**Background**

Survey firms map quarries, farmland and power lines from sites with no runway. Multirotors land anywhere but cover too little ground per charge. Our customers need a VTOL fixed-wing survey drone: it takes off and lands vertically on rotors, then flies its survey on a wing. One person carries it to the site by car.

**Goals**

- Carry up to 2.5 kg of payload.
- Fly at least 90 minutes at 20 m/s with full payload, besides two minutes of vertical flight.
- Stay controllable up to 35 m/s, and bear 3 g at full mass.
- Go together in the field without tools.
- Land at 1 m/s on rough ground, with 80 mm free under the payload.

**Constraints**

- Volume: 150 aircraft a year.
- Span at most 2.6 m; take-off mass at most 14 kg.
- Broken down, no piece longer than 1.4 m.
- Use in light rain.
- Power comes from two 6-cell, 22 Ah packs that customers already own: 195 x 75 x 65 mm and 1.9 kg each, 22.2 V, 130 A continuous, with QS8 plugs.
- The standard payload is a 450 g mapping camera, 72 x 56 x 50 mm, with a lens 48 mm across that looks down and four M3 holes at 48 x 78 mm. It takes 12 V and 6 W.
- The maker is a small unmanned-aircraft firm. It has machining, sheet cutting, plastics forming, printing, painting and electronics assembly, and suppliers for castings, mouldings, composites, springs, motors and standard parts.

**Design reasoning**

**What the mission asks of lift and energy**

I design for 12.5 kg at take-off. Hover needs 12.5 × 9.81 / 4 = 31 N from each of four rotors, and control in wind needs about twice that.

A plain multirotor would draw some 45 A in hover and empty 22 Ah in 29 minutes, so the wing has to do the survey. With an assumed lift-to-drag ratio of 10, drag is 12.3 N. At 20 m/s and 60% drive efficiency that is 410 W, or 9.2 A.

**Four fixed rotors and a nose propeller**

Tilting rotors would save a motor, but put a moving joint in the load path of every take-off. I choose four fixed lift rotors and one cruise propeller, and carry the parked rotors' drag. The lift controllers stop the blades along the booms.

The 17.5 x 6 inch lift propellers need 0.73 N m at 4,900 rpm in hover. The motors are rated at 0.9 N m and 1.6 N m peak, and give up to 70 N each, 2.3 times the weight in all.

The cruise motor needs 12.3 × 20 / 0.75 = 330 W, about 0.6 N m at 5,000 rpm, against a rated 1.2 N m. Its 19 x 12 inch propeller folds. A 2.5 mm spring pin takes the peak torque: 2.0 N m / 3 mm = 670 N, against 4.38 kN.

**A wing that also carries the rotors**

The wing spans 2.30 m and has about 0.49 m². Each boom hangs under it, 472 mm from the centre line. A tail on longer booms would put its controls behind two field joints, at root and boom, so the tail stands on the fuselage and the booms stay 630 mm tubes.

A 20 x 17 mm carbon joiner runs through the fuselage to both booms. At 3 g a wing panel lifts 166 N, centred 490 mm outboard of the joint: 81 N m / 375 mm³ = 217 MPa. Beyond the joiner, 31 N m would give the 12 x 10 mm spar 350 MPa if it worked alone.

A hard pitch command twists the wing by 70 N × 0.357 m = 25 N m. Polycarbonate of 0.5 mm has a shear stiffness of only 0.85 GPa × 0.5 mm = 0.4 kN/mm. I bond 0.3 mm carbon sheet all over its inside, which makes it several times as stiff. Shear stress in the carbon, just inboard of the boom, is then 25,000 / (2 × 4,200 mm² × 0.3 mm), about 10 MPa. At the root, joiner and incidence pin lie 114 mm apart and take the twist as 220 N each.

**Shells and frames for 150 aircraft**

Laid-up carbon shells would be lighter, but six shells per aircraft mean 900 lay-ups a year. Fuselage and wing skins are therefore formed polycarbonate, trimmed on a router. Forming asks for open shapes with a single draw, so every shell parts along its middle.

Hatches, fin, tailplane, ailerons and fittings with bosses and hollows are sintered nylon; closed hollows get holes that let the powder out. Flat frames, decks and plain ribs are 3 mm plywood, laser-cut, and tabs locate the frames and decks to one another. The motor pods are milled aluminium, because they clamp, carry thrust and shed heat.

**Control surfaces and their servos**

At 35 m/s an aileron asks 0.25 N m. Its servo gives 0.3 N m rated and 0.8 N m peak through equal 20 mm arms.

The tailplane moves as a whole, ±20 degrees, about a pivot 4 mm ahead of its aerodynamic centre, so the air centres it. It asks 0.3 N m, or 1.3 N m stalled. An 18 mm servo arm on a 36 mm crank doubles the servo's 0.7 N m to 1.4 N m, quadruples its stiffness at the surface and halves its backlash.

**Three feet and a low propeller**

Two bent spring-steel legs and the fin's skid form the feet. A leg has a spring rate of about 10 N/mm, so a third of the mass at 1 m/s gives √(10,300 N/m × 4.17 kg) × 1 m/s = 207 N. At the knee that is 207 N × 85 mm / 20 mm³ = 880 MPa, which hardened spring steel bears elastically.

The cruise blades reach 42 mm below the feet. Longer legs would cure that at the price of mass and drag. Instead, the propeller runs only in the air, and its controller parks it level for landing. Started on the ground, it would throw splinters at the crew, so the autopilot locks the cruise drive off from power-up and frees it only on changing to forward flight, at least 10 m above the height at which the lift rotors last started, well beyond the metre or two by which wind and rotor wash may mislead its barometer. A take-off broken off in hover thus comes down with the drive still locked. The autopilot locks it again on every change back to hover. Lift rotors that merely help the wing in forward flight don't lock it.

**Camera, packs and rain**

Four silicone balls of 2 N/mm carry the camera. It sags 4.4 N / 8 N/mm = 0.55 mm and swings at 21 Hz, against the rotors' 82 Hz in hover. A payload of 2.5 kg would sag 3 mm and swing at 9 Hz, so a second set of four balls is to come in the box, of 11 N/mm each: 24.5 N / 44 N/mm = 0.6 mm, and again 21 Hz. That set isn't in the model yet.

The packs lie forward under the front hatch to balance the tail, between a plywood stop and a foam block, under two straps. The centre hatch sits over the power board, so its frame is a gutter with two sumps, and hoses drain them through the belly.

**Leads that survive field joints**

With the lift controllers in the fuselage, twelve phase leads would cross the joints. In the pods, each controller needs one power pair, at 33 A peak, and a shared CAN pair. One D-sub 9W4 connector per joint has four 40 A contacts for two controllers, and five signal contacts. The connectors of the two booms face opposite ways, so a boom mates only with its own wing.

The packs are joined in series on the power board to 44.4 V. A safety plug cuts all five drives, while separate converters keep servos and autopilot alive. Motors, propellers, controllers, servos, bearings, carbon tubes, latches and avionics are bought.

**Order of building and service**

Frames, nose, legs, decks and electronics go into the open belly; the tail follows, then the back closes it. In the wing, ribs, spar and boom block are set first, then the lower and upper shells. Each aileron servo comes out on a screwed cover, and a cover on the fin opens the tailplane's rear link.

In the field the wings slide on the joiner and are held by captive thumb screws under the centre hatch. Four thumb screws hold the booms, and two spring clips the tailplane halves.

**Check against the brief**

- Payload 2.5 kg: met for mass and lift; the tray is to be tested with that load, on the stiffer dampers.
- Take-off mass: met at 12.5 kg of 14 kg. Leads, epoxy and paint may add some tenths, so the first aircraft is to be weighed.
- Span: met, 2.30 m of 2.6 m.
- 90 minutes: to be tested. Of 17.6 Ah usable, vertical flight takes 2 Ah at 60 A, and 15 s of transition at 125 A another 0.5 Ah; with 0.5 A for the electronics, 15.1 / 9.7 gives about 93 minutes, a thin margin. With a lift-to-drag ratio below about 9.6 it is missed, and pods and legs then need fairings.
- 20 m/s at full mass: to be tested. The lift coefficient is 1.02 of perhaps 1.3, only about 13% above stalling speed, so turns must be gentle. The autopilot limits the bank to 20 degrees, which raises the stalling speed from 17.7 m/s to 17.7 / √(cos 20°) = 18.3 m/s. A gust could still bring it down on someone, so the autopilot also starts the lift rotors by itself below 19 m/s. That is only a first setting, as the 1.3 is assumed: the final speed is to be found in flight tests, and each start eats into the 90 minutes.
- Control at 35 m/s: servo torque is enough; flutter is to be tested, as the tailplane has no balance weight. Before any fast flight, its flutter speed must be worked out from the measured stiffness of servo and linkage.
- 3 g: not shown yet. The supplier must state the tubes' bending strength, to set against 217 and 350 MPa with the usual factor of 1.5; the bonded wing is to be load-tested.
- 1 m/s landing: to be tested. The legs stand nearer the centre of mass than the skid, so each may take 40% of the mass and not a third: 227 N and 965 MPa. The fin under side drift and a landing on one leg first are the other weak spots. One leg bearing both shares would see 321 N and 1,360 MPa, about where hardened spring steel yields, so its grade must be fixed or the leg widened.
- Ground clearance: met, about 110 mm under the payload tray, and 90 mm with the legs sprung by 207 N, against 80 mm.
- Field assembly without tools: met with the camera left in place; a change of payload needs a hexagon key for the tray's four screws.
- Longest piece: met, the fuselage at 1.21 m of 1.4 m with its propeller blades folded back.
- Light rain: to be tested, above all at the pods. Water can run through the motors onto the controllers, which must be ordered sealed or be coated.
- Packs and camera: met for size; both fit their mounts. The packs' current is open: transition comes close to their 130 A, and all drives at peak draw 4 × 33 + 50 = 182 A. The autopilot must cap the total, or customers confirm a higher short-term rating.
- 150 a year: not shown yet. The processes suit such numbers, with forming tools for the six shells, but the hours per aircraft are to be worked out; not costed.

The cruise drive's lock and the stall guard are settings of the autopilot, loaded into every aircraft. Both hold up the release until they have been tried: the lock with the cruise blades off, on the ground and then from a hover above 10 m, the stall guard in flight, high up and away from people.

design.py (build123d, millimetres) builds the pieces and their assembly, and ends with product, the parts list, where each made piece names the folder of its shop programs. Its other words: bodies: what moves as one, the first standing still; joins: how the copies of a body hold; joints: a tree, each at 0 in the pose drawn; loops: pins that close a linkage; cables: drawn only; order: each copy with the way it comes from, and how far; show: about six seconds of the product at work; yearly: how many are made in a year; spec: the ratings, loads, sizes and flows of such a product; drives: what moves each axis; tools: tool points with their payload; balances: it walks, flies, swims or balances. Part 1 of 4:

FILE: design.py
"""Lift-plus-cruise survey drone: four fixed lift rotors, a nose propeller, two ailerons and an all-moving T-tail.

x runs toward the left wing tip, y aft, z up; y = 0 lies midway between the lift rotors.
"""
import math
from bisect import bisect
from functools import cache

from build123d import *


# ---------------------------------------------------------------- sizes
BOND = 0.17  # epoxy line between a skin and what it is bonded to
SEAM = 0.09  # each skin stops this short of its parting plane
PLY = 3
PANEL_GAP = 0.5  # round each hatch

# Fuselage, in its own frame: origin at the centre of the nose, y aft along the seam, z square to the seam
NOSE_AT, SEAM_RISE = (0, -352, 199), 1.8
HULL_LENGTH, HULL_WALL, HULL_STEP = 886, 1.3, 12
HULL_ROWS = [  # y, half width, back and belly from the seam, their fullness, and how far their sides lean in
    (0, 30, 30, 30, 2, 2, 1, 1), (27, 49, 43, 52, 2.2, 2.3, 2, 3), (62, 67, 55, 72, 2.8, 3.1, 4, 6),
    (112, 82, 65, 84, 3.5, 4.4, 5, 11), (182, 90, 71, 89, 4.4, 5.8, 5, 15), (262, 92, 73, 92, 5.2, 6.5, 5, 16),
    (352, 92, 70, 97, 6.5, 7, 6, 16), (442, 92, 64, 102, 8.5, 7, 8, 16), (517, 89, 58, 104, 10, 7, 11, 15),
    (567, 84, 53, 100, 10, 6.8, 12, 15), (652, 72, 47, 76, 10, 6.3, 13, 14), (752, 56, 41, 58, 10, 5.5, 13, 12),
    (886, 35, 31, 41, 8, 4.5, 14, 9), (945, 26, 25, 33, 5, 3.5, 10, 7), (1015, 17, 17, 24, 3, 2.6, 4, 4), (1090, 4, 5, 7, 2, 2, 1, 1)]
LINING = HULL_WALL + BOND  # what is bonded inside the fuselage starts this far under the paint
HATCH_WALL, HATCH_CORNER = 1.4, 10
FRONT_OPENING = [(50, 77), (72, 27), (253, 27), (268, 77)]  # from the side: y, z
CENTRE_OPENING = (338, 74, 523, 70)  # from above: front y and half width, rear y and half width
REAR_OPENING = (604, 61, 752, 38)
PAYLOAD_OPENING = (378, 50, 500, 50)  # in the belly
COAMING, LEDGE, FLANGE = 1.5, 4, 6  # thickness, width under the hatch, width under the skin
FRONT_LATCHES, CENTRE_LATCHES, REAR_LATCHES = [(0, 84)], [(45, 508), (-45, 508)], [(0, 734)]
LATCH_PAIR, LATCH_FOUR = [(0, 10), (0, -10)], [(a, b) for a in (6.5, -6.5) for b in (6.5, -6.5)]
LATCH_SEAT, KEEPER, KEEPER_AT = 2.6, 4.4, 10.5  # under the paint: latch flange and bolt; keeper's edge from the knob
KEEPER_PLAY, BOLT_REACH, KEEPER_RAMP = 0.25, 2, 9  # over the tongues; the bolts run under their keepers on a ramp, which takes up the play
KEEPER_STRIKE = 25  # the keeper's face leans back so far, and pushes the bolt in as the hatch is pressed shut
TONGUE_AT, TONGUE_PITCH, TONGUE_WIDTH, TONGUE_THICK = (52, 257), 13, 21, 3
TONGUE_FRONT, TONGUE_REACH = 5, 15
BUTTON_Y, BUTTON_D = 590, 6
GUTTER, GUTTER_WALL, GUTTER_FLOOR = (1.2, -4.6), 1.4, 3.05  # under the centre hatch's gap: its sides from the opening's edge, and its depth under the paint
SUMP_FROM, SUMP_AT, SUMP_FALL = (30, 486), (65, 518, 45), 4  # it ends in a sump under each latch: inboard and front side, outlet, and the floor's slope
SPOUT, DRAIN_D, DRAIN_HOLE, DRAIN_X = (3.6, 2, 7), 5, 7, 28  # a 5 x 3 hose leads from each sump's spout out through a grommet in the belly

# Inside the fuselage
PACK, BAY_HALF = (65, 195, 75), 68  # 6-cell 22 Ah pack, lying on its edge; the bay also takes 30 Ah packs of 68 x 210 x 90
STOP_Y, STOP_TOP, STOP_SLOT, PACK_BLOCK = 127, -45, 88, (100, 30, 20)  # a former stops the packs forward, a foam block aft
SEAM_STRIP, DOUBLER_YS = (12, 1.2), (294, 504)  # lap behind the fuselage's seam; between these stations the root doubler is the lap
FLOOR_Z, FLOOR_FRONT, FORMER_Y, MAIN_Y, REAR_Y, TAIL_Y = -68, 90, 272, 356, 538, 766
STRAP_YS, STRAP_WIDTH, STRAP_THICK = (209, 252), 20, 1.4
DECK_Z, DECK_HALF, REAR_DECK_Z, TAB = -14, 76, -22, 40
BOARD, BOARD_CORNER, BOARD_Y, BOARD_HOLES, STANDOFF = (124, 104, 1.6), 4, 468, (114, 94), 8
BOARD_PLUGS = {"pack 1": (35, -42), "pack 2": (0, -42), "safety": (-35, -42), "left": (44, -24), "cruise": (16, -24), "right": (-12, -24),
               "left aileron": (45, 47), "right aileron": (34, 47), "tailplane": (22, 47), "autopilot": (4, 47), "camera": (-26, 47), "lights": (-42, 47)}
PACK_PLUG, OUTLET_PLUG, PLUG_HEIGHT = (16, 8, 32, 15), (11, 5.5, 21, 10), 14  # QS8 and XT90: pitch, pin, length, width
AUTOPILOT, AUTOPILOT_Y, PAD = (95, 45, 35), 386, 3
CRUISE_ESC, CRUISE_ESC_Y = (74, 34, 18), 109
RADIO, RADIO_AT, GNSS, GNSS_AT = (62, 40, 18), (0, 572), (50, 16), (0, 640)
ANTENNA, ANTENNA_PLACES, SMA = (9, 45), [(22, -12), (-22, -12)], (6.35, 7)  # on the radio's SMA sockets, 1/4-36; the back lets their signal through
CAMERA, CAMERA_Y, CAMERA_EARS, CAMERA_Z, LENS_D = (72, 56, 50), 439, (48, 78), -66, 48
DAMPER, DAMPER_D, DAMPER_WALL = 14, 16, 2  # hollow silicone balls of 2 N/mm: the camera sags 0.5 and swings at 21 Hz, a quarter of the propellers' speed
TRAY_SCREWS, TRAY_BOSS, TRAY_SEAT = (82, 104), 9, 7

# Legs: a 1 m/s landing at 12.5 kg gives 207 N a foot, and with drift 0.85 kN on the worst bolt
LEG_Y, LEG_TOP, LEG_OPENING = 176, -91, (154, 61, 198, 61)  # the block's flat seat stands out through this opening in the belly
LEG_SCREWS, LEG_GRIP, LEG_WELL, LEG_BOX = [(14, 0), (46, 13), (46, -13)], 6.5, 11.5, 2.4  # through bolts, the nylon under their nuts, room for a socket, the block's walls
LEG_TAB = [(6, 9), (38, 21), (50, 21), (58, 15)]  # half outline of what lies on the seat
LEG_THICK, LEG_ROOT, LEG_FOOT, LEG_BEND, LEG_SPLAY = 2, 30, 18, 8, 58
LEG_KNEE, LEG_DROP, LEG_TOE, LEG_CORNER, LEG_HOLE = 60, 113.3, 12, 5, 4.5

# Cruise drive, along the fuselage's y
RING_D, RING_THICK, RING_SPIGOT, RING_DEPTH, RING_RECESS, RING_WEB = 60, 4, 41.8, 7, 38.5, 3
RING_SCREWS, RING_VENT, MOTOR_VENT, SHAFT_HOLE, RING_CHAMFER = 50, 5, 7, 12, 1
CRUISE_D, CRUISE_LENGTH, CRUISE_BASE, CRUISE_SHAFT, CRUISE_SCREWS = 50, 53, 8, 6, 30  # 4 x M4 on a 30 circle
DUCT_YS, DUCT_WIDTH, DUCT_HEIGHT, DUCT_WALL = (15, 40), 18, 5, 1.3  # holds the motor's leads down on the belly, clear of its bell
DRIVER_FACE, DRIVER_D, DRIVER_DISC, DRIVER_HUB, DRIVER_LENGTH = -15, 38, 3, 16, 17
DRIVER_BORE, DRIVER_SET, STUD_D, STUD_LENGTH, STUD_PLAIN, STUD_TAP = 14, 7, 8, 24, 10, 9
DRIVER_PIN_D, DRIVER_PIN_L, DRIVER_PIN_WALL, DRIVER_PIN_CHAMFER, DRIVER_PIN_SLOT = 2.5, 16, 0.5, 0.5, 0.3  # ISO 8752 spring pin
DRIVER_PIN_AT = 8.5  # it passes through driver and motor shaft, and carries thrust and torque
BLADE_BOLT, BLADE_BOLT_PLAIN = (3, 22), 15  # each blade swings on the plain shank
SPINNER, SPINNER_SKIRT = [(22, 0), (19.8, 10), (15.5, 21), (9.5, 31), (3.6, 38)], 7  # radius, height
YOKE_PITCH, YOKE_WIDTH, YOKE_THICK, BLADE_ROOT = 48, 16, 12, 8  # folding propeller with 8 mm roots on M3 screws
BLADE_FORWARD, BLADE_BACK, BLADES_AT = 14, 50, (-14, -4)  # the blades fold forward to the yoke's stop and back to the nose; where they stand
CRUISE_BLADE = [  # from the hinge: radius, chord, share ahead of the axis, thickness, twist; 19 x 12 inch
    (7, 7.5, 0.5, 0.6, 48), (16, 13, 0.5, 0.42, 47), (26, 25, 0.48, 0.21, 43), (40, 35, 0.44, 0.14, 37), (66, 38, 0.46, 0.12, 29),
    (106, 34, 0.5, 0.11, 21), (146, 28, 0.55, 0.1, 16), (181, 20, 0.6, 0.1, 13), (205, 13, 0.6, 0.1, 12), (217, 5, 0.6, 0.16, 11)]

# Wing, in its own frame: origin on the centre line at the root's leading edge, y along the chord
WING_AT, WING_SET = (0, 257, 35), -5.1  # in the fuselage's frame
HALF_SPAN, ROOT_X, TIP_X = 1150, 95, 1142
WING_ROOT, WING_TIP = (0, 255, 0.135), (37, 165, 0.118)  # leading edge, chord, thickness
CAMBER, CREST = 0.04, 0.4
WING_SKIN, LINER, WING_WALL = 0.5, 0.3, 1.0  # formed skin, the carbon sheet bonded all over its inside, and both with their epoxy
TAPE_END = 0.04  # share of the chord that the tape behind the leading edge's seam covers
TIP_SPIGOT, TIP_ROWS = 14, [(0, 0, 1), (3, 0.2, 0.94), (5.5, 0.8, 0.75), (7.2, 1.8, 0.48), (8, 3, 0.2)]  # outboard of the skins, loss of chord at each end, share of the depth
SLEEVE_AT, SLEEVE_D, JOINER_D, JOINER_HALF = (76, 9), 22, 20, 484
SPAR_AT, SPAR_D, SPAR_FROM = (97, 7), 12, 322
PLUG_AT, PLUG_FACE, LOCK_AT, PIN_AT, PIN_D = (124, 9), 91.7, (160, 8), (190, 5.5), 6
DSUB_FLANGE, DSUB_BODY, DSUB_SHELL, DSUB_MATED = (53, 12.5, 0.8), (41.3, 10.7, 5), (39, 8.4, 6), 6.5  # D-sub 9W4, shell size B, at wing roots and booms
DSUB_POWER, DSUB_TAILS, DSUB_CUP = (-15.8, -8.9, 8.9, 15.8), 11, (5, 3.2, 4)  # its four 40 A contacts, how far they reach behind the flange, and their cups: outside, bore, depth
DSUB_SIGNAL, DSUB_SIGNAL_TAILS = [(-2.8, 1.4), (0, 1.4), (2.8, 1.4), (-1.4, -1.4), (1.4, -1.4)], 8  # its five signal contacts
DSUB_ELBOW = (8.5, 9)  # in the boom's socket the cups are angled, and open along the span: their height behind the flange, and their reach
PLUG_SLOT = (96, 32, 9, 14)  # cut in the fuselage's side by a disc cutter: x of its axis, its diameter, its travel each way, and the slot's height
DOUBLER_FACE, ROOT_BOSS = 76, 106
LOCK_SCREW, LOCK_THREAD = (4, 30, 12, 10), 9  # captive: its relieved shank runs in an insert of the doubler, so it backs out 13 and stays there
RIB_XS, WEB_Y = (210, 330, 620, 850), 152
AILERON_FROM, AILERON_TO, AILERON_GAP, AILERON_WALL = 514.5, 963.5, 2.5, 0.9
HINGE_YS, KNUCKLE, HINGE_PIN, HINGE_CLEAR = (171, 165), 4, (3, 16), 0.7
HINGE_RIB, HINGE_RIB_WEB, HINGE_RIB_RIM, HINGE_BOSS = 6, 1.4, 1.3, 11
AILERON_UP, AILERON_DOWN = 22, 28
HORN_X, SERVO_AHEAD, SERVO_BELOW = 228, 49, 2  # along, ahead of and below the hinge line
SERVO, SERVO_AXIS, SERVO_EARS, SERVO_EAR_Z = (30, 10, 34), 7, 35, -8  # thin wing servo
ARM, ARM_THICK, ARM_Z, ROD_D, ROD_BEND, ROD_ASIDE, ROD_LEG = 20, 2.6, 3, 3, 4.5, 6, 11
COVER_AT, COVER, COVER_CORNER, COVER_SCREWS = (715.5, 127.2), (79, 43.5), 4, (70, 35)  # opening under each aileron servo
COVER_WALL, COVER_SEAT = 1.1, 2
PITOT_X, PITOT_Z, PITOT_TIP, PITOT_D, MAST_YS, MAST_FOOT = 771, -9.5, -19, 4, (13, 62), -13.5
PITOT_HEEL, PITOT_PORTS, NIPPLE = (44, 60, 4.4), (47.5, 52.5), (2, 5)  # the probe's square heel: from, to, side; on it stand the static and the total pressure's nipples
MAST_SCREWS = [(PITOT_X + side * 4.3, 38) for side in (1, -1)]  # the mast comes off with its probe and hoses
SENSOR, SENSOR_AT, SENSOR_PORTS = (12, 22, 8), (694, COVER_AT[1]), (-3, -7.5)  # airspeed sensor on the left servo cover, its nipples inboard
BOOM_NOTCH = (18, 9)  # in the trailing edge

# Booms and lift drives
BOOM_X, BOOM_Z, BOOM_D, BOOM_WALL, ROTOR_Y = 472, 215.5, 25, 1, 357
BOOM_SCREW_YS, BOOM_PLUG_Y, BOOM_PLUG_Z, BLOCK_HALF = (-44, 65), 31, 14.3, 17
SPACER_D, SPACER_LENGTH, SPACER_Z = 8, 35, -15.5  # the boom's screws clamp through these, not through the tube
POD_D, POD_HALF, POD_SPLIT, POD_NECK, POD_FILLET, POD_ROUND, POD_EDGE = 48, 15, 0.3, 72, 4, 10, 3
POD_EAR, POD_EAR_D, POD_EAR_TOP, POD_ROUND_END, POD_PILOT = (19.5, 63), 9, 5, 36, 3
CAP_DEPTH, CAP_FLOOR, CAP_LAND = 11, 9, 12  # the cap lies on the mount as far as its land; beyond that it clamps the tube
FIN_YS, FIN_GAP, FIN_PITCH, FIN_SLOTS = (-16, 14), 5, 7, 4  # cooling fins under the controller, in the rotor's wash
POD_POCKET, POD_POCKET_R, POD_FLOOR, POD_SCREW_X = 33, 8, 12.7, 20.2
POD_WIRE, BUSH_WALL, BUSH_FLANGE = 10, 0.4, 0.8  # the opening under the motor runs on this far as a bushed slot, in which the motor's leads bend
POD_BAY, POD_BAY_R, POD_BAY_ROOF = (25.6, 63), 5, 8.6  # the controller lies along the pod and on into its neck
TUBE_END, PEG_Y = 42, 57  # a screw through the cap keys the pod to the tube
LIFT_D, LIFT_HEIGHT, LIFT_BASE, LIFT_FOOT, LIFT_SCREWS, LIFT_OPENING = 56, 29, 4, 41, 25, 11  # 4 x M3 on a 25 circle
LIFT_HUB, LIFT_PILOT, PROP_SCREWS, PROP_PLATE = (22, 6), 4, 12, (20, 2)  # 4 mm pilot and 2 x M3 at 12
LIFT_BLADE = [  # as the cruise blade; 17.5 x 6 inch
    (7, 15, 0.5, 0.32, 0), (18, 17, 0.5, 0.27, 5), (32, 23, 0.45, 0.17, 13), (46, 36, 0.37, 0.1, 20), (62, 47, 0.33, 0.07, 21), (85, 46, 0.36, 0.06, 16),
    (120, 40, 0.4, 0.06, 12), (160, 33, 0.42, 0.06, 9), (195, 26, 0.42, 0.06, 7), (213, 20, 0.35, 0.07, 6), (222, 8, -0.3, 0.12, 6)]
LIFT_CONING = 0.02
LIFT_ESC, LIFT_ESC_Y, LIFT_ESC_SCREWS = (25, 60, 17), 11, 21  # its base plate is screwed to the cap's floor on heat-sink paste
ROTORS = {"front left": (1, -1, -1, 3), "front right": (-1, -1, 1, -1.5), "rear left": (1, 1, 1, 2), "rear right": (-1, 1, -1, -1.5)}  # side, end, hand, parked at

# Tail
TAIL_WALL, TAIL_SPIGOT = 1.0, 14
FIN_ROWS = [(0, 702, 806, 9), (48, 671, 805, 14), (128, 622, 802, 20), (192, 586, 799, 24), (224, 579, 798, 24), (256, 593, 796, 24), (288, 624, 795, 22)]  # z, leading edge, trailing edge, thickness
SKID_Y, SKID_R, SKID_RISE = 728, 42, 10  # where the fin stands, the radius ahead of that, and the slope behind
# A 1 m/s landing with drift pushes the skid 100 N up and 50 N aside; the ribbed fin buckles at more than twice that.
FIN_RIB, FIN_LAND, FIN_VENT = 1.0, (4, 0.8), 4  # ribs, the lands on which the halves are bonded, and the holes that let each cell breathe
FIN_SPARS = [(704, 622, 256), (720, 656, 262), (738, 692, 262), (757, 728, 216), (776, 760, 216)]  # y at the skid and at the root rib, and where each ends as a frame of the tail cone
FIN_RIB_ZS, FIN_SHOE, FIN_ROD_HOLE = (80, 140, 200), 24, 15  # level ribs, the height at which the spars stand in the solid skid, and the pushrod's way
TAIL_COVER_AT, TAIL_COVER, TAIL_COVER_SCREWS = (728, 240), (48, 32), [(713, 231), (737, 231)]  # on the fin's left side, over the pushrod's rear link
TAIL_COVER_CORNER, TAIL_COVER_LEDGE, TAIL_COVER_PAD = 5, 2.2, 2.4
FAIRING_Z = 283
FAIRING_ROWS = [(621, 2, 4, 3, 2, 2, 0, 0), (632, 9, 13, 10, 2.3, 2.2, 0, 0), (655, 14, 20, 19, 3, 2.6, 1, 1), (690, 16, 23, 25, 3.6, 3.2, 1, 1),
                (740, 16, 21, 26, 3.6, 3.4, 1, 1), (782, 16, 15, 18, 3.2, 3, 1, 1), (794, 11, 11, 12, 2.6, 2.6, 0, 0), (801, 3, 5, 5, 2, 2, 0, 0)]
PIVOT_AT, STAB_SET, STAB_THROW = (0, 728, 281.5), -3, 20  # the pivot lies 4 ahead of the aerodynamic centre, so the air centres the tailplane
STAB_ROWS = [(0, -52, 122), (157, -31, 121), (225, -10, 120), (255, 12, 120), (272, 37, 118), (279, 62, 112), (281, 81, 103)]  # x, leading and trailing edge from the pivot
STAB_THICK, STAB_WALL, STAB_ROOT, STAB_NOTCH = 0.1, 0.9, 16.8, 77
SHAFT_D, SHAFT_HALF, COLLAR_D, BEARING, BEARING_X = 8, 64, 10, (8, 16, 5), 8.5
BEARING_FLANGE, SHOULDER_D, SHOULDER_HALF = (18, 1.1), 12, 1  # F688 bearings, flanges inward; the shaft's shoulder for the crank
FIN_DOWELS, DOWEL, DOWEL_BOSS = [(665, 288), (775, 283), (690, 100)], (3, 10), 8  # line up the fin's halves and their bearing seats
CLIP_X, CLIP_THICK, CLIP_FORK, GROOVE_D, GROOVE_WIDTH = 52, 2.6, 9, 6.4, 3  # a fork over a groove in the shaft holds each half on
CLIP_Y, CLIP_WIDTH, CLIP_WAIST, CLIP_GRIP = 9, 8, 5, (8.5, 13.5)  # it is pulled out by a waisted grip, which stands behind the shaft, above the skin between these heights
DRIVE_PIN, DRIVE_AHEAD, CRANK_THICK, CRANK_HUB, CRANK_EYE = (3, 60), 24, 4, 17, 9
CRANK_ARM, TAIL_ARM = 36, 18  # 2 to 1: the tailplane feels four times the servo's stiffness and half its backlash
TAIL_SERVO_AT, BRACKET_FOOT, BRACKET_PITCH, BRACKET_PLATE = (0, 362, 236), 2, 70, 7
TAIL_SERVO_CASE, TAIL_SERVO_AXIS, TAIL_SERVO_EARS, TAIL_SERVO_EAR_Z, TAIL_ARM_Z = (40, 20, 38), 10, (49, 10), -10, 2  # standard servo
TAIL_ROD_D, LINK_BALL, LINK_WIDTH, LINK_LENGTH, LINK_THREAD, LINK_STUD = 6, 6.5, 4, 18, 8, 30  # carbon pushrod with a ball link screwed on each end
BEARING_SEAT, SOCKET_PLAY, REAMED_PLAY = 16.02, 0.1, 0.02  # reamed for a bearing in retaining compound; drilled over hinge pins and rods; reamed over the tail's shaft and pins

# ---------------------------------------------------------------- frames
WORLD = Location()
HULL = Pos(NOSE_AT) * Rot(SEAM_RISE, 0, 0)
WING_IN_HULL = Pos(WING_AT) * Rot(WING_SET, 0, 0)
WING = HULL * WING_IN_HULL
BOOM = Pos(BOOM_X, 0, BOOM_Z)
BOOM_IN_WING = WING.inverse() * BOOM
NOSE = HULL * Rot(90, 0, 0)  # z forward along the cruise motor's axis
STAB = Pos(PIVOT_AT) * Rot(STAB_SET, 0, 0)
SIDES = (1, -1)  # left, right
X, Y, Z = Vector(1, 0, 0), Vector(0, 1, 0), Vector(0, 0, 1)
ON_FLOOR = (Align.CENTER, Align.CENTER, Align.MIN)
HANGING = (Align.CENTER, Align.CENTER, Align.MAX)


def point(frame, p=(0, 0, 0), side=1):
    v = (frame * Pos(Vector(p))).position
    return Vector(side * v.X, v.Y, v.Z)


def way(frame, d, side=1):
    return point(frame, d, side) - point(frame, side=side)


def at(frame, origin=(0, 0, 0), z=Z, x=None, side=1):
    """A place in a frame; side -1 gives the matching place on the right."""
    x = x or (X if abs(Vector(z).X) < 0.5 else Y)
    return Plane(point(frame, origin, side), way(frame, x, side), way(frame, z, side)).location


def grid(width, length, y=0):
    return [(a * width / 2, y + b * length / 2) for a in SIDES for b in SIDES]


def ring(d, count, start=0):
    return [(d / 2 * math.cos(a := math.radians(start + 360 * k / count)), d / 2 * math.sin(a)) for k in range(count)]


def slab(x0, x1, y0, y1, z0, z1):
    return Solid.make_box(x1 - x0, y1 - y0, z1 - z0, Plane((x0, y0, z0)))


def rod(d, start, along, length):
    return Solid.make_cylinder(d / 2, length, Plane(start, z_dir=along))


def across(d, yz, first, last):
    """A cylinder along the span."""
    return rod(d, (first, *yz), X, last - first)


def connector_room(size, play, first, last):
    """The room for a connector's flange, body or shell, between two heights in the connector's frame."""
    return slab(-size[0] / 2 - play, size[0] / 2 + play, -size[1] / 2 - play, size[1] / 2 + play, first, last)


def turned(*outline):
    """A round part from its half outline of (radius, height)."""
    with BuildPart() as part:
        with BuildSketch(Plane.XZ):
            Polygon(*outline, align=None)
        revolve(axis=Axis.Z)
    return part.part


def mirrored(left):
    with BuildPart() as right:
        mirror(left, about=Plane.YZ)
    return right.part


# ---------------------------------------------------------------- faired surfaces
def faired(rows, at):
    """The row at a station, on curves that pass through the given rows and never overshoot them."""
    rates = [[(v - u) / (b[0] - a[0]) for u, v in zip(a, b)] for a, b in zip(rows, rows[1:])]
    slopes = [rates[0], *([2 * p * q / (p + q) if p * q > 0 else 0 for p, q in zip(a, b)] for a, b in zip(rates, rates[1:])), rates[-1]]
    k = min(max(bisect([r[0] for r in rows], at) - 1, 0), len(rows) - 2)
    h = rows[k + 1][0] - rows[k][0]
    t = (at - rows[k][0]) / h
    return [(1 + 2 * t) * (1 - t) ** 2 * a + t * (1 - t) ** 2 * h * p + t * t * (3 - 2 * t) * b + t * t * (t - 1) * h * q
            for a, b, p, q in zip(rows[k], rows[k + 1], slopes[k], slopes[k + 1])][1:]


def steps(first, last, count):
    return [first + (last - first) * k / count for k in range(count + 1)]


def curve(points, closed=False):
    return Edge.make_spline([Vector(p) for p in points], periodic=closed, parameters=list(range(len(points) + closed)))


def closed_wire(*runs):
    """Curves through the runs of points, joined by straight lines."""
    edges = []
    for run, following in zip(runs, runs[1:] + runs[:1]):
        if len(run) > 1:
            edges.append(curve(run))
        if (Vector(run[-1]) - Vector(following[0])).length > 1e-6:
            edges.append(Edge.make_line(run[-1], following[0]))
    return Wire(edges)


def hull_point(y, angle, side, wall=0.0, rows=HULL_ROWS):
    """A point of the back (side 1) or belly (-1), wall inside the skin; angle runs from the left seam to the right."""
    def skin(y, angle):
        half, top, bottom, n_top, n_bottom, lean_top, lean_bottom = faired(rows, y)
        high, n, lean = (top, n_top, lean_top) if side > 0 else (-bottom, n_bottom, lean_bottom)
        c, s = math.cos(angle), math.sin(angle)
        reach = (abs(c) ** n + max(s, 0) ** n) ** (-1 / n)
        return Vector((half - lean * reach * s) * reach * c, y, high * reach * s)
    along, round_ = skin(y + 1, angle) - skin(y - 1, angle), skin(y, angle + 0.002) - skin(y, angle - 0.002)
    inward = round_.cross(along).normalized() * side
    return skin(y, angle) + Vector(inward.X, 0, inward.Z) * (wall / (1 - inward.Y ** 2))


def hull_arc(y, side, wall=0.0, past=0):
    return [hull_point(y, math.pi * k / 28, side, wall) for k in range(-past, 29 + past)]


def stations(first, last):
    return [k * HULL_STEP for k in range(int(first / HULL_STEP) - 2, int(last / HULL_STEP) + 4)]


@cache
def hull_half(side, wall=0.0, first=0, last=HULL_LENGTH, past=2):
    """Back or belly as a solid that runs on past the seam and past both ends."""
    return Solid.make_loft([closed_wire(hull_arc(y, side, wall, past)) for y in stations(first, last)])


def hull_section(y, wall=0.0, rows=HULL_ROWS, count=28):
    back, belly = ([hull_point(y, a, side, wall, rows) for a in steps(0, math.pi, count)] for side in SIDES)
    left = Vector(min(back[0].X, belly[0].X), y, 0)
    right = Vector(-left.X, y, 0)
    return closed_wire([left, *back[1:-1], right], [right, *belly[-2:0:-1], left])


@cache
def hull_body(first, last, wall=0.0):
    return Solid.make_loft([hull_section(y, wall) for y in stations(first, last)])


def hull_height(x, y, side=1, wall=0.0):
    low, high = 0, math.pi
    for _ in range(24):
        mid = (low + high) / 2
        low, high = (mid, high) if hull_point(y, mid, side, wall).X > x else (low, mid)
    return hull_point(y, low, side, wall).Z


def on_back(x, y, toward):
    """The place of a fitting on the back: z out of the skin, x forward (-1) or aft (1)."""
    along = Vector(0, 2, hull_height(x, y + 1) - hull_height(x, y - 1))
    sideways = Vector(2, 0, hull_height(x + 1, y) - hull_height(x - 1, y))
    return Plane((x, y, hull_height(x, y)), along * toward, sideways.cross(along)).location


def foil(u, side, chord, thick, camber=0.0, edge=1.2, wall=0.0):
    """A point (along, up) of a four-digit section, u from 0 at the nose to 1 at the trailing edge, wall inside the skin."""
    def skin(u):
        f = u * u
        half = 5 * thick * (0.2969 * u - 0.126 * f - 0.3516 * f ** 2 + 0.2843 * f ** 3 - 0.1036 * f ** 4)
        mean = camber * (1 - ((f - CREST) / (CREST if f < CREST else 1 - CREST)) ** 2)
        return Vector(chord * f, chord * (mean + side * half) + side * edge / 2 * f)
    heading = (skin(u + 1e-4) - skin(u - 1e-4)).normalized()
    point = skin(u) + Vector(heading.Y, -heading.X) * (side * wall)
    return point.X, point.Y


def wing_point(x, u, side, wall=0.0):
    root, tip = (Vector(0, nose, 0) + Vector(0, *foil(u, side, chord, thick, CAMBER, wall=wall)) for nose, chord, thick in (WING_ROOT, WING_TIP))
    return root + (tip - root) * ((x - ROOT_X) / (HALF_SPAN - ROOT_X)) + X * x


def wing_run(x, side, wall=0.0, end=1.0, start=0.0):
    return [wing_point(x, u, side, wall) for u in steps(start, end, 20)]


def wing_u(beyond):
    """Where along the section the test beyond(u) starts to hold."""
    low, high = 0.3, 1.0
    for _ in range(24):
        mid = (low + high) / 2
        low, high = (low, mid) if beyond(mid) else (mid, high)
    return low


def wing_height(x, y, side, wall=0.0):
    low, high = 0.0, 1.0
    for _ in range(24):
        mid = (low + high) / 2
        low, high = (mid, high) if wing_point(x, mid, side, wall).Y < y else (low, mid)
    return wing_point(x, low, side, wall).Z


def wing_section(x, wall=0.0, least=2.5):
    """The whole section; inside the skins it ends where its depth is the least."""
    end = wing_u(lambda u: wing_point(x, u, 1, wall).Z - wing_point(x, u, -1, wall).Z < least) if wall > 0 else 1
    return closed_wire(wing_run(x, 1, wall, end)[::-1] + wing_run(x, -1, wall, end)[1:])


def wing_body(first, last, wall=0.0, least=2.5):
    return Solid.make_loft([wing_section(x, wall, least) for x in (first, last)], ruled=True)


def skin_section(x, side):
    """One skin, cut off at the chord plane, where it is bonded to the other."""
    outer = wing_run(x, side)
    inner = wing_run(x, side, WING_SKIN, wing_u(lambda u: side * wing_point(x, u, side, WING_SKIN).Z < SEAM))
    for run, k in ((outer, 0), (inner, 0), (inner, -1)):
        run[k] = Vector(x, run[k].Y, side * SEAM)
    return closed_wire(outer, [Vector(x, outer[-1].Y, side * SEAM)], inner[::-1])


def liner_section(x, side):
    """One skin's carbon sheet, from the nose tape to where it meets the other sheet."""
    end = wing_u(lambda u: wing_point(x, u, 1, WING_WALL).Z - wing_point(x, u, -1, WING_WALL).Z < 2 * BOND)
    outer, inner = (wing_run(x, side, wall, end, math.sqrt(TAPE_END) + 0.005) for wall in (WING_WALL - LINER, WING_WALL))
    return closed_wire(outer, inner[::-1])


def tape_section(x):
    outer, inner = (wing_run(x, 1, wall, math.sqrt(TAPE_END))[::-2] + wing_run(x, -1, wall, math.sqrt(TAPE_END))[2::2] for wall in (WING_WALL - LINER, WING_WALL))
    return closed_wire(outer, inner[::-1])


def foil_section(place, chord, thick, camber=0.0, edge=1.2, wall=0.0):
    """A closed section, each point laid out by place(along, up); with a wall it ends where it is 0.8 deep."""
    end = wing_u(lambda u: foil(u, 1, chord, thick, camber, edge, wall)[1] - foil(u, -1, chord, thick, camber, edge, wall)[1] < 0.8) if wall else 1
    top, bottom = ([place(*foil(u, side, chord, thick, camber, edge, wall)) for u in steps(0, end, 12)] for side in SIDES)
    return closed_wire(top[::-1] + bottom[1:])


def hinge_line():
    """The aileron's frame in the wing: origin at its inboard end, x along the hinge, just under the upper skin."""
    a, b = (Vector(x, y, wing_height(x, y, 1) - KNUCKLE - 0.3) for x, y in zip((AILERON_FROM, AILERON_TO), HINGE_YS))
    return Plane(a, b - a, (b - a).cross(Y)).location, (b - a).length


HINGE_IN_WING, HINGE_LENGTH = hinge_line()
HINGE = WING * HINGE_IN_WING
SERVO_IN_WING = at(HINGE_IN_WING, (HORN_X - ARM_Z, -SERVO_AHEAD, -SERVO_BELOW), X, Y)
TAIL_SERVO = at(Pos(TAIL_SERVO_AT), (-SHOULDER_HALF - CRANK_THICK - TAIL_ARM_Z, 0, 0), X, -Y)
TAIL_SERVO_MIDDLE = TAIL_SERVO_CASE[0] / 2 - TAIL_SERVO_AXIS
TAIL_SERVO_HOLES = [(TAIL_SERVO_MIDDLE + x, y) for x, y in grid(*TAIL_SERVO_EARS)]
ROOT_PLUG = at(WORLD, (PLUG_FACE, *PLUG_AT), -X, Y)  # in the wing's frame
BOOM_PLUG = at(WORLD, (0, BOOM_PLUG_Y, BOOM_PLUG_Z), Z, Y)  # in the boom's frame
SERVO_MIDDLE = SERVO[0] / 2 - SERVO_AXIS
SERVO_HOLES = [SERVO_MIDDLE + k * SERVO_EARS / 2 for k in SIDES]
BRACKET_AT = point(HULL.inverse() * TAIL_SERVO, (TAIL_SERVO_MIDDLE, 0, TAIL_SERVO_EAR_Z))
BRACKET_HOLES = [(round(BRACKET_AT.X) - 3, round(BRACKET_AT.Y) + k * BRACKET_PITCH / 2) for k in SIDES]


# ---------------------------------------------------------------- fuselage
def opening_outline(opening, grown=0.0):
    front, front_half, rear, rear_half = opening
    with BuildSketch() as outline:
        Polygon((-front_half, front), (front_half, front), (rear_half, rear), (-rear_half, rear), align=None)
        fillet(outline.vertices(), HATCH_CORNER)
        if grown:
            offset(amount=grown)
    return outline.sketch


def opening_prism(opening, grown=0.0, side=1):
    with BuildPart() as prism:
        extrude(Pos(0, 0, side * 20) * opening_outline(opening, grown), amount=100, dir=(0, 0, side))
    return prism.part


def front_prism(grown=0.0):
    with BuildPart() as prism:
        with BuildSketch(Plane.YZ) as outline:
            Polygon(*FRONT_OPENING, align=None)
            fillet(outline.vertices().group_by(Axis.Y)[0], HATCH_CORNER)
            if grown:
                offset(amount=grown, kind=Kind.INTERSECTION if grown < 0 else Kind.ARC)
        extrude(amount=110, both=True)
    return prism.part


def layer(zone, outer, inner, side=1):
    """What lies in a zone between two depths under the paint."""
    box = zone.bounding_box()
    first, last = round(box.min.Y), round(box.max.Y)
    with BuildPart() as shell:
        add(hull_half(side, outer, first, last))
        add(zone, mode=Mode.INTERSECT)
        add(hull_half(side, inner, first, last, 3), mode=Mode.SUBTRACT)
    return shell.part


ROOT_HOLES = [(SLEEVE_AT, SLEEVE_D + 0.5), (LOCK_AT, 5), (PIN_AT, PIN_D + 0.5)]


def in_hull(yz):
    v = point(WING_IN_HULL, (0, *yz))
    return v.Y, v.Z


def make_back():
    with BuildPart() as back:
        add(layer(slab(-100, 100, BOND, HULL_LENGTH, SEAM, 100), 0, HULL_WALL))
        add([front_prism(), opening_prism(CENTRE_OPENING), opening_prism(REAR_OPENING)], mode=Mode.SUBTRACT)
        add([across(d, in_hull(yz), -100, 100) for yz, d in ROOT_HOLES], mode=Mode.SUBTRACT)
        add(rod(BUTTON_D + 0.2, (0, BUTTON_Y, 20), Z, 60), mode=Mode.SUBTRACT)
        (y, z), (x, cutter, travel, high) = in_hull(PLUG_AT), PLUG_SLOT
        with BuildSketch(Plane.XY.offset(z)):
            with Locations((x, y), (-x, y)):
                SlotCenterToCenter(2 * travel, cutter, rotation=90)
        extrude(amount=high / 2, both=True, mode=Mode.SUBTRACT)
    return back.part


def make_belly():
    with BuildPart() as belly:
        add(layer(slab(-100, 100, BOND, HULL_LENGTH, -120, -SEAM), 0, HULL_WALL, -1))
        add(opening_prism(PAYLOAD_OPENING, side=-1), mode=Mode.SUBTRACT)
        add(opening_prism(LEG_OPENING, side=-1), mode=Mode.SUBTRACT)
        add([rod(DRAIN_HOLE, (side * DRAIN_X, SUMP_AT[1], -60), -Z, 60) for side in SIDES], mode=Mode.SUBTRACT)
    return belly.part


def latch_places(latches, toward):
    return [on_back(x, y, toward) for x, y in latches]


FRONT_LATCH_PLACES, CENTRE_LATCH_PLACES, REAR_LATCH_PLACES = latch_places(FRONT_LATCHES, -1), latch_places(CENTRE_LATCHES, 1), latch_places(REAR_LATCHES, 1)
TONGUE_PLACES = latch_places([(side * TONGUE_AT[0], TONGUE_AT[1]) for side in SIDES], 1)
TONGUE_HOLES = [(0, side * TONGUE_PITCH / 2) for side in SIDES]
TONGUE_EDGE = 9.5  # from a tongue's screws to its keeper
CENTRE_SILL = CENTRE_OPENING[0] - GUTTER[1]  # the centre hatch swings on its gutter's inner wall, and its tongues hook under it
CENTRE_TONGUES, REAR_TONGUES = (latch_places([(side * x, edge + TONGUE_EDGE) for side in SIDES], -1) for x, edge in ((42, CENTRE_SILL + GUTTER_WALL), (30, REAR_OPENING[0] - 1)))


def countersink(d, x, y):
    """For a countersunk screw whose head lies 0.15 under the paint."""
    head, hole = 1.125 * d, d / 2 + 0.15
    return Pos(x, y, -0.15) * turned((0, -8), (hole, -8), (hole, hole - head), (head, 0), (head, 3), (0, 3))


def hatch(zone, latches, latch_holes, tongues, own_tongues):
    with BuildPart() as lid:
        add(layer(zone, 0, HATCH_WALL))
        for place in latches:  # seat of the latch, slot for its knob, and its screws
            add(place * slab(-9, 9, -13, 13, -LATCH_SEAT, -1.1))
            add(place * slab(-7.5, 3, -1.8, 1.8, -5, 2), mode=Mode.SUBTRACT)
            add([place * countersink(2, x, y) for x, y in latch_holes], mode=Mode.SUBTRACT)
        for place in tongues:
            add(place * slab(-TONGUE_FRONT, 4, -TONGUE_WIDTH / 2, TONGUE_WIDTH / 2, -KEEPER - 0.1, -1.1))
            if own_tongues:
                add(place * slab(-TONGUE_FRONT, TONGUE_REACH, -TONGUE_WIDTH / 2, TONGUE_WIDTH / 2, -KEEPER - 2.1, -KEEPER - 0.1))
            else:
                add([place * countersink(2, x, y) for x, y in TONGUE_HOLES], mode=Mode.SUBTRACT)
    return lid.part


def make_front_hatch():
    return hatch(front_prism(-PANEL_GAP), FRONT_LATCH_PLACES, LATCH_FOUR, TONGUE_PLACES, False)


def make_centre_hatch():
    return hatch(opening_prism(CENTRE_OPENING, -PANEL_GAP), CENTRE_LATCH_PLACES, LATCH_PAIR, CENTRE_TONGUES, True)


def make_rear_hatch():
    return hatch(opening_prism(REAR_OPENING, -PANEL_GAP), REAR_LATCH_PLACES, LATCH_PAIR, REAR_TONGUES, True)


def ledge(outer, inner):
    return layer(outer, LINING, LINING + COAMING) - inner


def gutter():
    """The centre hatch's ledge: what comes through its gap and its latches runs aft into two sumps, and never reaches the power board."""
    (outer, inner), (x, y), (spout, bore, length) = GUTTER, SUMP_FROM, SPOUT
    first, last = CENTRE_OPENING[0] - FLANGE, CENTRE_OPENING[2] + FLANGE
    floor = Pos(SUMP_AT) * Rot(-SUMP_FALL, SUMP_FALL, 0)
    sump, well = (opening_prism(CENTRE_OPENING, outer + wall) & slab(x - wall, 90, y - wall, last, 30, 90) & floor * slab(-60, 30, -60, 30, -wall, 40) for wall in (GUTTER_WALL, 0))
    sump = (sump & hull_half(1, LINING + 0.05, y, last)) + rod(spout, Vector(SUMP_AT) - Z * 0.5, -Z, length)
    well += rod(bore, Vector(SUMP_AT) + Z, -Z, length + 2)
    with BuildPart() as frame:
        add(layer(opening_prism(CENTRE_OPENING, FLANGE), LINING, LINING + COAMING))
        add(layer(opening_prism(CENTRE_OPENING, outer + GUTTER_WALL - 0.2), LINING + 0.5, KEEPER - KEEPER_PLAY))
        add(opening_prism(CENTRE_OPENING, inner - GUTTER_WALL), mode=Mode.SUBTRACT)
        add([sump, mirror(sump, Plane.YZ, mode=Mode.PRIVATE)])
        add(opening_prism(CENTRE_OPENING, outer - 0.1) - opening_prism(CENTRE_OPENING, inner) - hull_half(1, GUTTER_FLOOR, first, last), mode=Mode.SUBTRACT)
        add([well, mirror(well, Plane.YZ, mode=Mode.PRIVATE)], mode=Mode.SUBTRACT)
    return frame.part


def coaming(rim, latches, keeper_end, tongues=()):
    """The frame under an opening: a ledge for the hatch, with keepers for its bolts and tongues"""
    box = rim.bounding_box()
    room = hull_half(1, LINING + 0.3, round(box.min.Y), round(box.max.Y))
    with BuildPart() as frame:
        add(rim)
        for place in latches:
            ramp = place * Pos(KEEPER_AT + BOLT_REACH, 0, -KEEPER) * Rot(0, KEEPER_RAMP, 0) * slab(-5, 1, -7, 7, -3, 0)
            add(room & place * slab(KEEPER_AT, keeper_end, -6, 6, -KEEPER, 0) - ramp)
            add(place * Pos(KEEPER_AT, 0, 0.5 - KEEPER) * Rot(0, KEEPER_STRIKE, 0) * slab(-5, 0, -6.5, 6.5, -0.2, 6), mode=Mode.SUBTRACT)
        for place in tongues:
            add(room & place * slab(TONGUE_EDGE - 1, TONGUE_EDGE + 4, -TONGUE_WIDTH / 2, TONGUE_WIDTH / 2, KEEPER_PLAY - KEEPER, 0))
            add(place * slab(-TONGUE_FRONT - 1, TONGUE_EDGE, -TONGUE_WIDTH / 2 - 1, TONGUE_WIDTH / 2 + 1, -8, 2), mode=Mode.SUBTRACT)
    return frame.part


def make_front_coaming():
    return coaming(ledge(front_prism(FLANGE + 2), front_prism(-LEDGE + 1)), FRONT_LATCH_PLACES, 27, TONGUE_PLACES)


def make_centre_coaming():
    return coaming(gutter(), CENTRE_LATCH_PLACES, 19)


def make_rear_coaming():
    return coaming(ledge(opening_prism(REAR_OPENING, FLANGE - 2.5), opening_prism(REAR_OPENING, -LEDGE)), REAR_LATCH_PLACES, 20, REAR_TONGUES)


def make_hatch_tongue():
    with BuildPart() as tongue:
        with BuildSketch():
            with Locations(((TONGUE_REACH - TONGUE_FRONT) / 2, 0)):
                RectangleRounded(TONGUE_REACH + TONGUE_FRONT, TONGUE_WIDTH, 3)
            with Locations(*TONGUE_HOLES):
                Circle(1, mode=Mode.SUBTRACT)  # M2
        extrude(amount=TONGUE_THICK)
    return tongue.part


RING_SCREW_PLACES, RING_VENT_PLACES = ring(RING_SCREWS, 6, 30), ring(RING_SCREWS, 6)


def make_nose_former():
    with BuildPart() as former:
        add(hull_body(0, 13, LINING))
        add(slab(-60, 60, 0, 13, -60, 60), mode=Mode.INTERSECT)
        with BuildSketch(Plane.XZ):
            Circle(RING_SPIGOT / 2 + 0.2)
            with Locations(*RING_VENT_PLACES):
                Circle(RING_VENT / 2)
        extrude(amount=-14, mode=Mode.SUBTRACT)
        add(rod(CRUISE_D + 9, (0, RING_DEPTH - 0.5, 0), Y, 10), mode=Mode.SUBTRACT)
        add([rod(3.5, (x, 0, z), Y, 10) for x, z in RING_SCREW_PLACES], mode=Mode.SUBTRACT)  # M2.5 inserts
        (mouth, end), half = DUCT_YS, DUCT_WIDTH / 2
        duct = layer(slab(-half - DUCT_WALL, half + DUCT_WALL, mouth - 4, end, -90, -20), LINING + 0.05, LINING + DUCT_HEIGHT + DUCT_WALL, -1)
        add(duct - layer(slab(-half, half, mouth - 5, end + 1, -91, -19), 0, LINING + DUCT_HEIGHT, -1))
        add(slab(-half, half, RING_DEPTH - 0.5, mouth, -60, -20), mode=Mode.SUBTRACT)  # the leads come down into the duct
    return former.part


RING_HOLES = [(2.9, RING_SCREW_PLACES), (4.5, ring(CRUISE_SCREWS, 4, 45)), (RING_VENT, RING_VENT_PLACES), (MOTOR_VENT, ring(CRUISE_SCREWS - 2, 4))]

def make_nose_ring():
    with BuildPart() as nose:
        Cylinder(RING_D / 2, RING_THICK, align=ON_FLOOR)
        Cylinder(RING_SPIGOT / 2, RING_DEPTH, align=HANGING)
        chamfer(nose.edges().group_by(Axis.Z)[-1], RING_CHAMFER)
        chamfer(nose.edges().group_by(Axis.Z)[0], 0.5)
        with Locations((0, 0, RING_WEB - RING_DEPTH)):
            Cylinder(RING_RECESS / 2, RING_DEPTH + RING_THICK, align=ON_FLOOR, mode=Mode.SUBTRACT)
        Hole(SHAFT_HOLE / 2)
        for d, places in RING_HOLES:
            with Locations(*places):
                Hole(d / 2)
    return nose.part


DRIVER_OUTLINE = [(DRIVER_HUB / 2 - 0.5, -DRIVER_LENGTH), (DRIVER_HUB / 2, 0.5 - DRIVER_LENGTH), (DRIVER_HUB / 2, -DRIVER_DISC), (DRIVER_D / 2, -DRIVER_DISC), (DRIVER_D / 2, 0),
                  (STUD_D / 2, 0), (STUD_D / 2, STUD_LENGTH - 0.8), (STUD_D / 2 - 0.8, STUD_LENGTH)]


def make_propeller_driver():
    with BuildPart() as driver:
        with BuildSketch(Plane.XZ):
            Polygon((0, -DRIVER_LENGTH), *DRIVER_OUTLINE, (0, STUD_LENGTH), align=None)
        revolve(axis=Axis.Z)
        add(rod(CRUISE_SHAFT, (0, 0, -DRIVER_LENGTH), Z, DRIVER_BORE), mode=Mode.SUBTRACT)
        add(rod(3, (0, 0, STUD_LENGTH), -Z, STUD_TAP), mode=Mode.SUBTRACT)  # M3 for the spinner
        add(rod(4, (0, 0, -DRIVER_SET), X, DRIVER_HUB), mode=Mode.SUBTRACT)  # M4 set screw, on the shaft's flat, takes up the play
        add(rod(DRIVER_PIN_D, (0, -DRIVER_HUB, -DRIVER_PIN_AT), Y, 2 * DRIVER_HUB), mode=Mode.SUBTRACT)
    return driver.part


def make_spinner():
    (base, _), (tip, height) = SPINNER[0], SPINNER[-1]
    seat, pilot = SPINNER_SKIRT + STUD_LENGTH, DRIVER_D / 2 + 0.15
    with BuildPart() as spinner:
        with BuildSketch(Plane.XZ):
            with BuildLine():
                Spline(*SPINNER)
                Polyline((tip, height), (1.7, height), (1.7, seat), (6.8, seat), (8.4, seat - 3), (14.2, 21), (pilot, SPINNER_SKIRT + 0.2), (pilot, 0), (base, 0))
            make_face()
        revolve(axis=Axis.Z)
        with BuildSketch(Plane.YZ):  # the yoke passes here
            RectangleRounded(YOKE_WIDTH + 0.8, 2 * (SPINNER_SKIRT + YOKE_THICK + 1), 1.5)
        extrude(amount=base, both=True, mode=Mode.SUBTRACT)
    return spinner.part


@cache
def make_left_root_doubler():
    (first, last), plug = DOUBLER_YS, WING_IN_HULL * ROOT_PLUG
    with BuildPart() as doubler:
        with BuildSketch(Plane.YZ.offset(60)) as outline:
            Polygon((first, DECK_Z + 1), (last, DECK_Z + 1), (last, 8), (last - 40, 32), (first + 50, 53), (first, 53), align=None)
            fillet(outline.vertices(), 8)
        extrude(amount=40)
        add(hull_body(first, last, LINING + 1.8), mode=Mode.SUBTRACT)
        add([across(d + 6, in_hull(yz), DOUBLER_FACE, 100) for yz, d in ROOT_HOLES])
        add(plug * connector_room(DSUB_FLANGE, 2, -5, DSUB_MATED + 2.5))
        add(hull_body(first, last, LINING), mode=Mode.INTERSECT)
        add([plug * connector_room(DSUB_FLANGE, 0.15, DSUB_MATED, 12), plug * connector_room(DSUB_SHELL, 1, -6, 12)], mode=Mode.SUBTRACT)
        add([across(d - 0.3, in_hull(yz), 60, 100) for yz, d in ROOT_HOLES], mode=Mode.SUBTRACT)
        add(across(5, in_hull(LOCK_AT), 60, DOUBLER_FACE + 8), mode=Mode.SUBTRACT)  # M4 insert, which keeps the lock screw captive
    return doubler.part


def make_right_root_doubler():
    return mirrored(make_left_root_doubler())


def seam_strip(first, last):
    """The lap behind the seam, on which back and belly are located and bonded"""
    wide, thick = SEAM_STRIP
    with BuildPart() as strip:
        add(hull_body(first, last, LINING))
        add(slab(0, 100, first, last, -wide / 2, wide / 2), mode=Mode.INTERSECT)
        add(hull_body(first, last, LINING + thick), mode=Mode.SUBTRACT)
    return strip.part


@cache
def make_left_front_seam_strip():
    return seam_strip(14, DOUBLER_YS[0] - 1)


def make_right_front_seam_strip():
    return mirrored(make_left_front_seam_strip())


@cache
def make_left_rear_seam_strip():
    return seam_strip(DOUBLER_YS[1] + 1, HULL_LENGTH - TAIL_SPIGOT - 1)


def make_right_rear_seam_strip():
    return mirrored(make_left_rear_seam_strip())


def frame_outline(y, wall=LINING):
    """The fuselage's inside, flat, for a frame that stands from y to y + PLY."""
    tight = min((y, y + PLY), key=lambda v: sum(faired(HULL_ROWS, v)[:3]))
    return Face(Rot(-90, 0, 0) * Pos(0, -tight, 0) * hull_section(tight, wall))


def notched_outline(y):
    """The same, with notches for the seam strips."""
    with BuildSketch() as notches:
        Rectangle(200, SEAM_STRIP[0] + 1)
        add(frame_outline(y, LINING + SEAM_STRIP[1] + BOND), mode=Mode.SUBTRACT)
    return frame_outline(y) - notches.sketch


def make_pack_stop():
    with BuildPart() as stop:
        with BuildSketch():
            add(frame_outline(STOP_Y))
            with Locations((0, STOP_TOP)):
                Rectangle(200, 200, align=(Align.CENTER, Align.MIN), mode=Mode.SUBTRACT)
            with Locations((0, FLOOR_Z - PLY / 2)):
                Rectangle(STOP_SLOT + 0.2, PLY + 0.2, mode=Mode.SUBTRACT)
        extrude(amount=PLY, dir=Z)
    return stop.part


def make_floor_former():
    with BuildPart() as former:
        with BuildSketch():
            add(frame_outline(FORMER_Y))
            with Locations((0, FLOOR_Z - PLY)):
                Rectangle(200, 200, align=(Align.CENTER, Align.MIN), mode=Mode.SUBTRACT)
                Rectangle(TAB, 2 * PLY - 1)
            with Locations((-28, FLOOR_Z - 13), (28, FLOOR_Z - 13)):
                SlotOverall(44, 8, mode=Mode.SUBTRACT)
        extrude(amount=PLY, dir=Z)
    return former.part


def make_main_frame():
    with BuildPart() as frame:
        with BuildSketch():
            add(frame_outline(MAIN_Y))
            with Locations((0, DECK_Z - PLY)):
                Rectangle(200, 200, align=(Align.CENTER, Align.MIN), mode=Mode.SUBTRACT)
                Rectangle(TAB, 2 * PLY - 1)
            with Locations((0, FLOOR_Z - PLY / 2)):
                Rectangle(TAB + 0.2, PLY + 0.2, mode=Mode.SUBTRACT)
            with Locations((-38, -43), (38, -43)):
                RectangleRounded(60, 32, 8, mode=Mode.SUBTRACT)
        extrude(amount=PLY, dir=Z)
    return frame.part


def make_rear_frame():
    with BuildPart() as frame:
        with BuildSketch():
            add(notched_outline(REAR_Y))
            with Locations((0, 18)):
                RectangleRounded(128, 48, 12, mode=Mode.SUBTRACT)
            with Locations((0, -62)):
                RectangleRounded(116, 54, 16, mode=Mode.SUBTRACT)
            with Locations((-TAB, DECK_Z - PLY / 2), (TAB, DECK_Z - PLY / 2), (0, REAR_DECK_Z - PLY / 2)):
                Rectangle(TAB + 0.2, PLY + 0.2, mode=Mode.SUBTRACT)
        extrude(amount=PLY, dir=Z)
    return frame.part


def make_tail_frame():
    with BuildPart() as frame:
        with BuildSketch():
            add(notched_outline(TAIL_Y))
            with Locations((0, 20)):
                RectangleRounded(44, 66, 10, mode=Mode.SUBTRACT)  # open upward for the pushrod
            with Locations((0, -39)):
                SlotOverall(48, 14, mode=Mode.SUBTRACT)
            with Locations((0, REAR_DECK_Z - PLY / 2)):
                Rectangle(TAB + 0.2, PLY + 0.2, mode=Mode.SUBTRACT)
        extrude(amount=PLY, dir=Z)
    return frame.part


LEG_BOLTS = [(side * x, LEG_Y + y) for side in SIDES for x, y in LEG_SCREWS]


def make_battery_floor():
    front = STOP_Y + PLY
    with BuildPart() as floor:
        with BuildSketch():
            left = [(38, FLOOR_FRONT), (STOP_SLOT / 2, STOP_Y - 10), (STOP_SLOT / 2, front), (54, front), (BAY_HALF, front + 38), (BAY_HALF, MAIN_Y), (TAB / 2, MAIN_Y), (TAB / 2, MAIN_Y + PLY)]
            Polygon(*left, *[(-x, y) for x, y in reversed(left)], align=None)
            with Locations((0, FORMER_Y + PLY / 2)):
                Rectangle(TAB + 0.2, PLY + 0.2, mode=Mode.SUBTRACT)
            with Locations(*[(side * BAY_HALF, y) for y in STRAP_YS for side in SIDES]):  # the straps lie in these notches
                Rectangle(2 * (BAY_HALF - PACK[0]), STRAP_WIDTH + 1, mode=Mode.SUBTRACT)
            with Locations(*grid(BAY_HALF, 88, 271)):
                RectangleRounded(42, 56, 8, mode=Mode.SUBTRACT)
            with Locations(*LEG_BOLTS):  # a socket reaches the legs' nuts from the battery bay
                Circle(LEG_WELL / 2 + 0.5, mode=Mode.SUBTRACT)
        extrude(amount=PLY)
    return floor.part


def make_avionics_deck():
    with BuildPart() as deck:
        with BuildSketch():
            with Locations((0, (MAIN_Y + REAR_Y) / 2)):
                Rectangle(2 * DECK_HALF, REAR_Y - MAIN_Y)
            with Locations((0, MAIN_Y + PLY / 2)):
                Rectangle(TAB + 0.2, PLY + 0.2, mode=Mode.SUBTRACT)
            with Locations((-TAB, REAR_Y), (TAB, REAR_Y)):
                Rectangle(TAB, 2 * PLY)
            with Locations((0, BOARD_Y)):
                RectangleRounded(BOARD_HOLES[0] - 18, BOARD_HOLES[1] - 8, 12, mode=Mode.SUBTRACT)
            with Locations((0, REAR_Y - 12)):
                SlotOverall(70, 10, mode=Mode.SUBTRACT)  # camera leads
            with Locations(*grid(*BOARD_HOLES, BOARD_Y)):
                Circle(1.7, mode=Mode.SUBTRACT)
        extrude(amount=PLY)
    return deck.part


def make_rear_deck():
    with BuildPart() as deck:
        with BuildSketch():
            left = [(TAB / 2, REAR_Y), (TAB / 2, REAR_Y + PLY), (44, REAR_Y + PLY), (34, TAIL_Y), (TAB / 2, TAIL_Y), (TAB / 2, TAIL_Y + PLY)]
            Polygon(*left, *[(-x, y) for x, y in reversed(left)], align=None)
            with Locations((0, 604), (0, 754)):
                SlotOverall(36, 12, mode=Mode.SUBTRACT)
            with Locations(*BRACKET_HOLES):
                Circle(1.7, mode=Mode.SUBTRACT)
        extrude(amount=PLY)
    return deck.part


def make_tail_servo_bracket():
    place, middle, sole, (x, y, _) = HULL.inverse() * TAIL_SERVO, TAIL_SERVO_MIDDLE, REAR_DECK_Z + STANDOFF, BRACKET_AT
    (length, width, _), face, half = TAIL_SERVO_CASE, TAIL_SERVO_EAR_Z, TAIL_SERVO_EARS[0] / 2 + 4
    with BuildPart() as bracket:
        add(place * slab(middle - half, middle + half, -width / 2 + 1, 45, face - BRACKET_PLATE, face))
        add(place * slab(middle - 1.5, middle + 1.5, width / 2 + 2, 45, face - 17, face - 4))
        add(slab(x - 18, x + 2, y - BRACKET_PITCH / 2 - 4.5, y + BRACKET_PITCH / 2 + 4.5, sole, sole + BRACKET_FOOT))
        add(slab(-50, 50, y - 50, y + 50, sole - 30, sole), mode=Mode.SUBTRACT)
        add([rod(3.4, (*hole, sole), Z, BRACKET_FOOT) for hole in BRACKET_HOLES], mode=Mode.SUBTRACT)
        add(place * slab(middle - length / 2 - 0.3, middle + length / 2 + 0.3, -width, width / 2 + 0.3, -30, 5), mode=Mode.SUBTRACT)
        add([place * rod(2.3, (*hole, -30), Z, 35) for hole in TAIL_SERVO_HOLES], mode=Mode.SUBTRACT)
    return bracket.part


def make_leg_block():
    """A box beam from knee to knee, bonded by its flange and under the floor; both legs lie flat on it and are bolted through"""
    high = FLOOR_Z - PLY - LEG_TOP
    with BuildPart() as block:
        extrude(Pos(0, 0, LEG_TOP) * opening_outline(LEG_OPENING, -PANEL_GAP), amount=high, dir=Z)
        add(layer(opening_prism(LEG_OPENING, FLANGE + 1, -1), LINING, LINING + COAMING, -1))
        with BuildSketch(Plane.XY.offset(LEG_TOP + LEG_BOX)):
            add(opening_outline(LEG_OPENING, -PANEL_GAP - LEG_BOX))
            with Locations((0, LEG_Y)):
                Rectangle(2 * LEG_OPENING[1], LEG_BOX, mode=Mode.SUBTRACT)
            with Locations(*LEG_BOLTS):
                Circle(LEG_WELL / 2 + 2, mode=Mode.SUBTRACT)
        extrude(amount=high - 2 * LEG_BOX, mode=Mode.SUBTRACT)
        add([rod(7, (x, LEG_OPENING[0], LEG_TOP + high - LEG_BOX - 4.5), Y, LEG_OPENING[2] - LEG_OPENING[0]) for x in (-30, 0, 30)], mode=Mode.SUBTRACT)  # let the powder out
        with Locations(*[(x, y, LEG_TOP + high) for x, y in LEG_BOLTS]):
            CounterBoreHole(LEG_HOLE / 2, LEG_WELL / 2, high - LEG_GRIP)
    return block.part


def leg_tab():
    with BuildSketch() as tab:
        edge = [*LEG_TAB, (LEG_KNEE, LEG_ROOT / 2)]
        Polygon(*[(x, -y) for x, y in edge], *reversed(edge), align=None)
        fillet([v for v in tab.vertices() if v.X < LEG_KNEE - 1], LEG_CORNER)
        with Locations(*LEG_SCREWS):
            Circle(LEG_HOLE / 2, mode=Mode.SUBTRACT)
    return tab.sketch


def leg_blade():
    """Length of the leg's straight part."""
    splay = math.radians(LEG_SPLAY)
    return (LEG_DROP - LEG_THICK - (2 * LEG_BEND + LEG_THICK) * (1 - math.cos(splay))) / math.sin(splay)
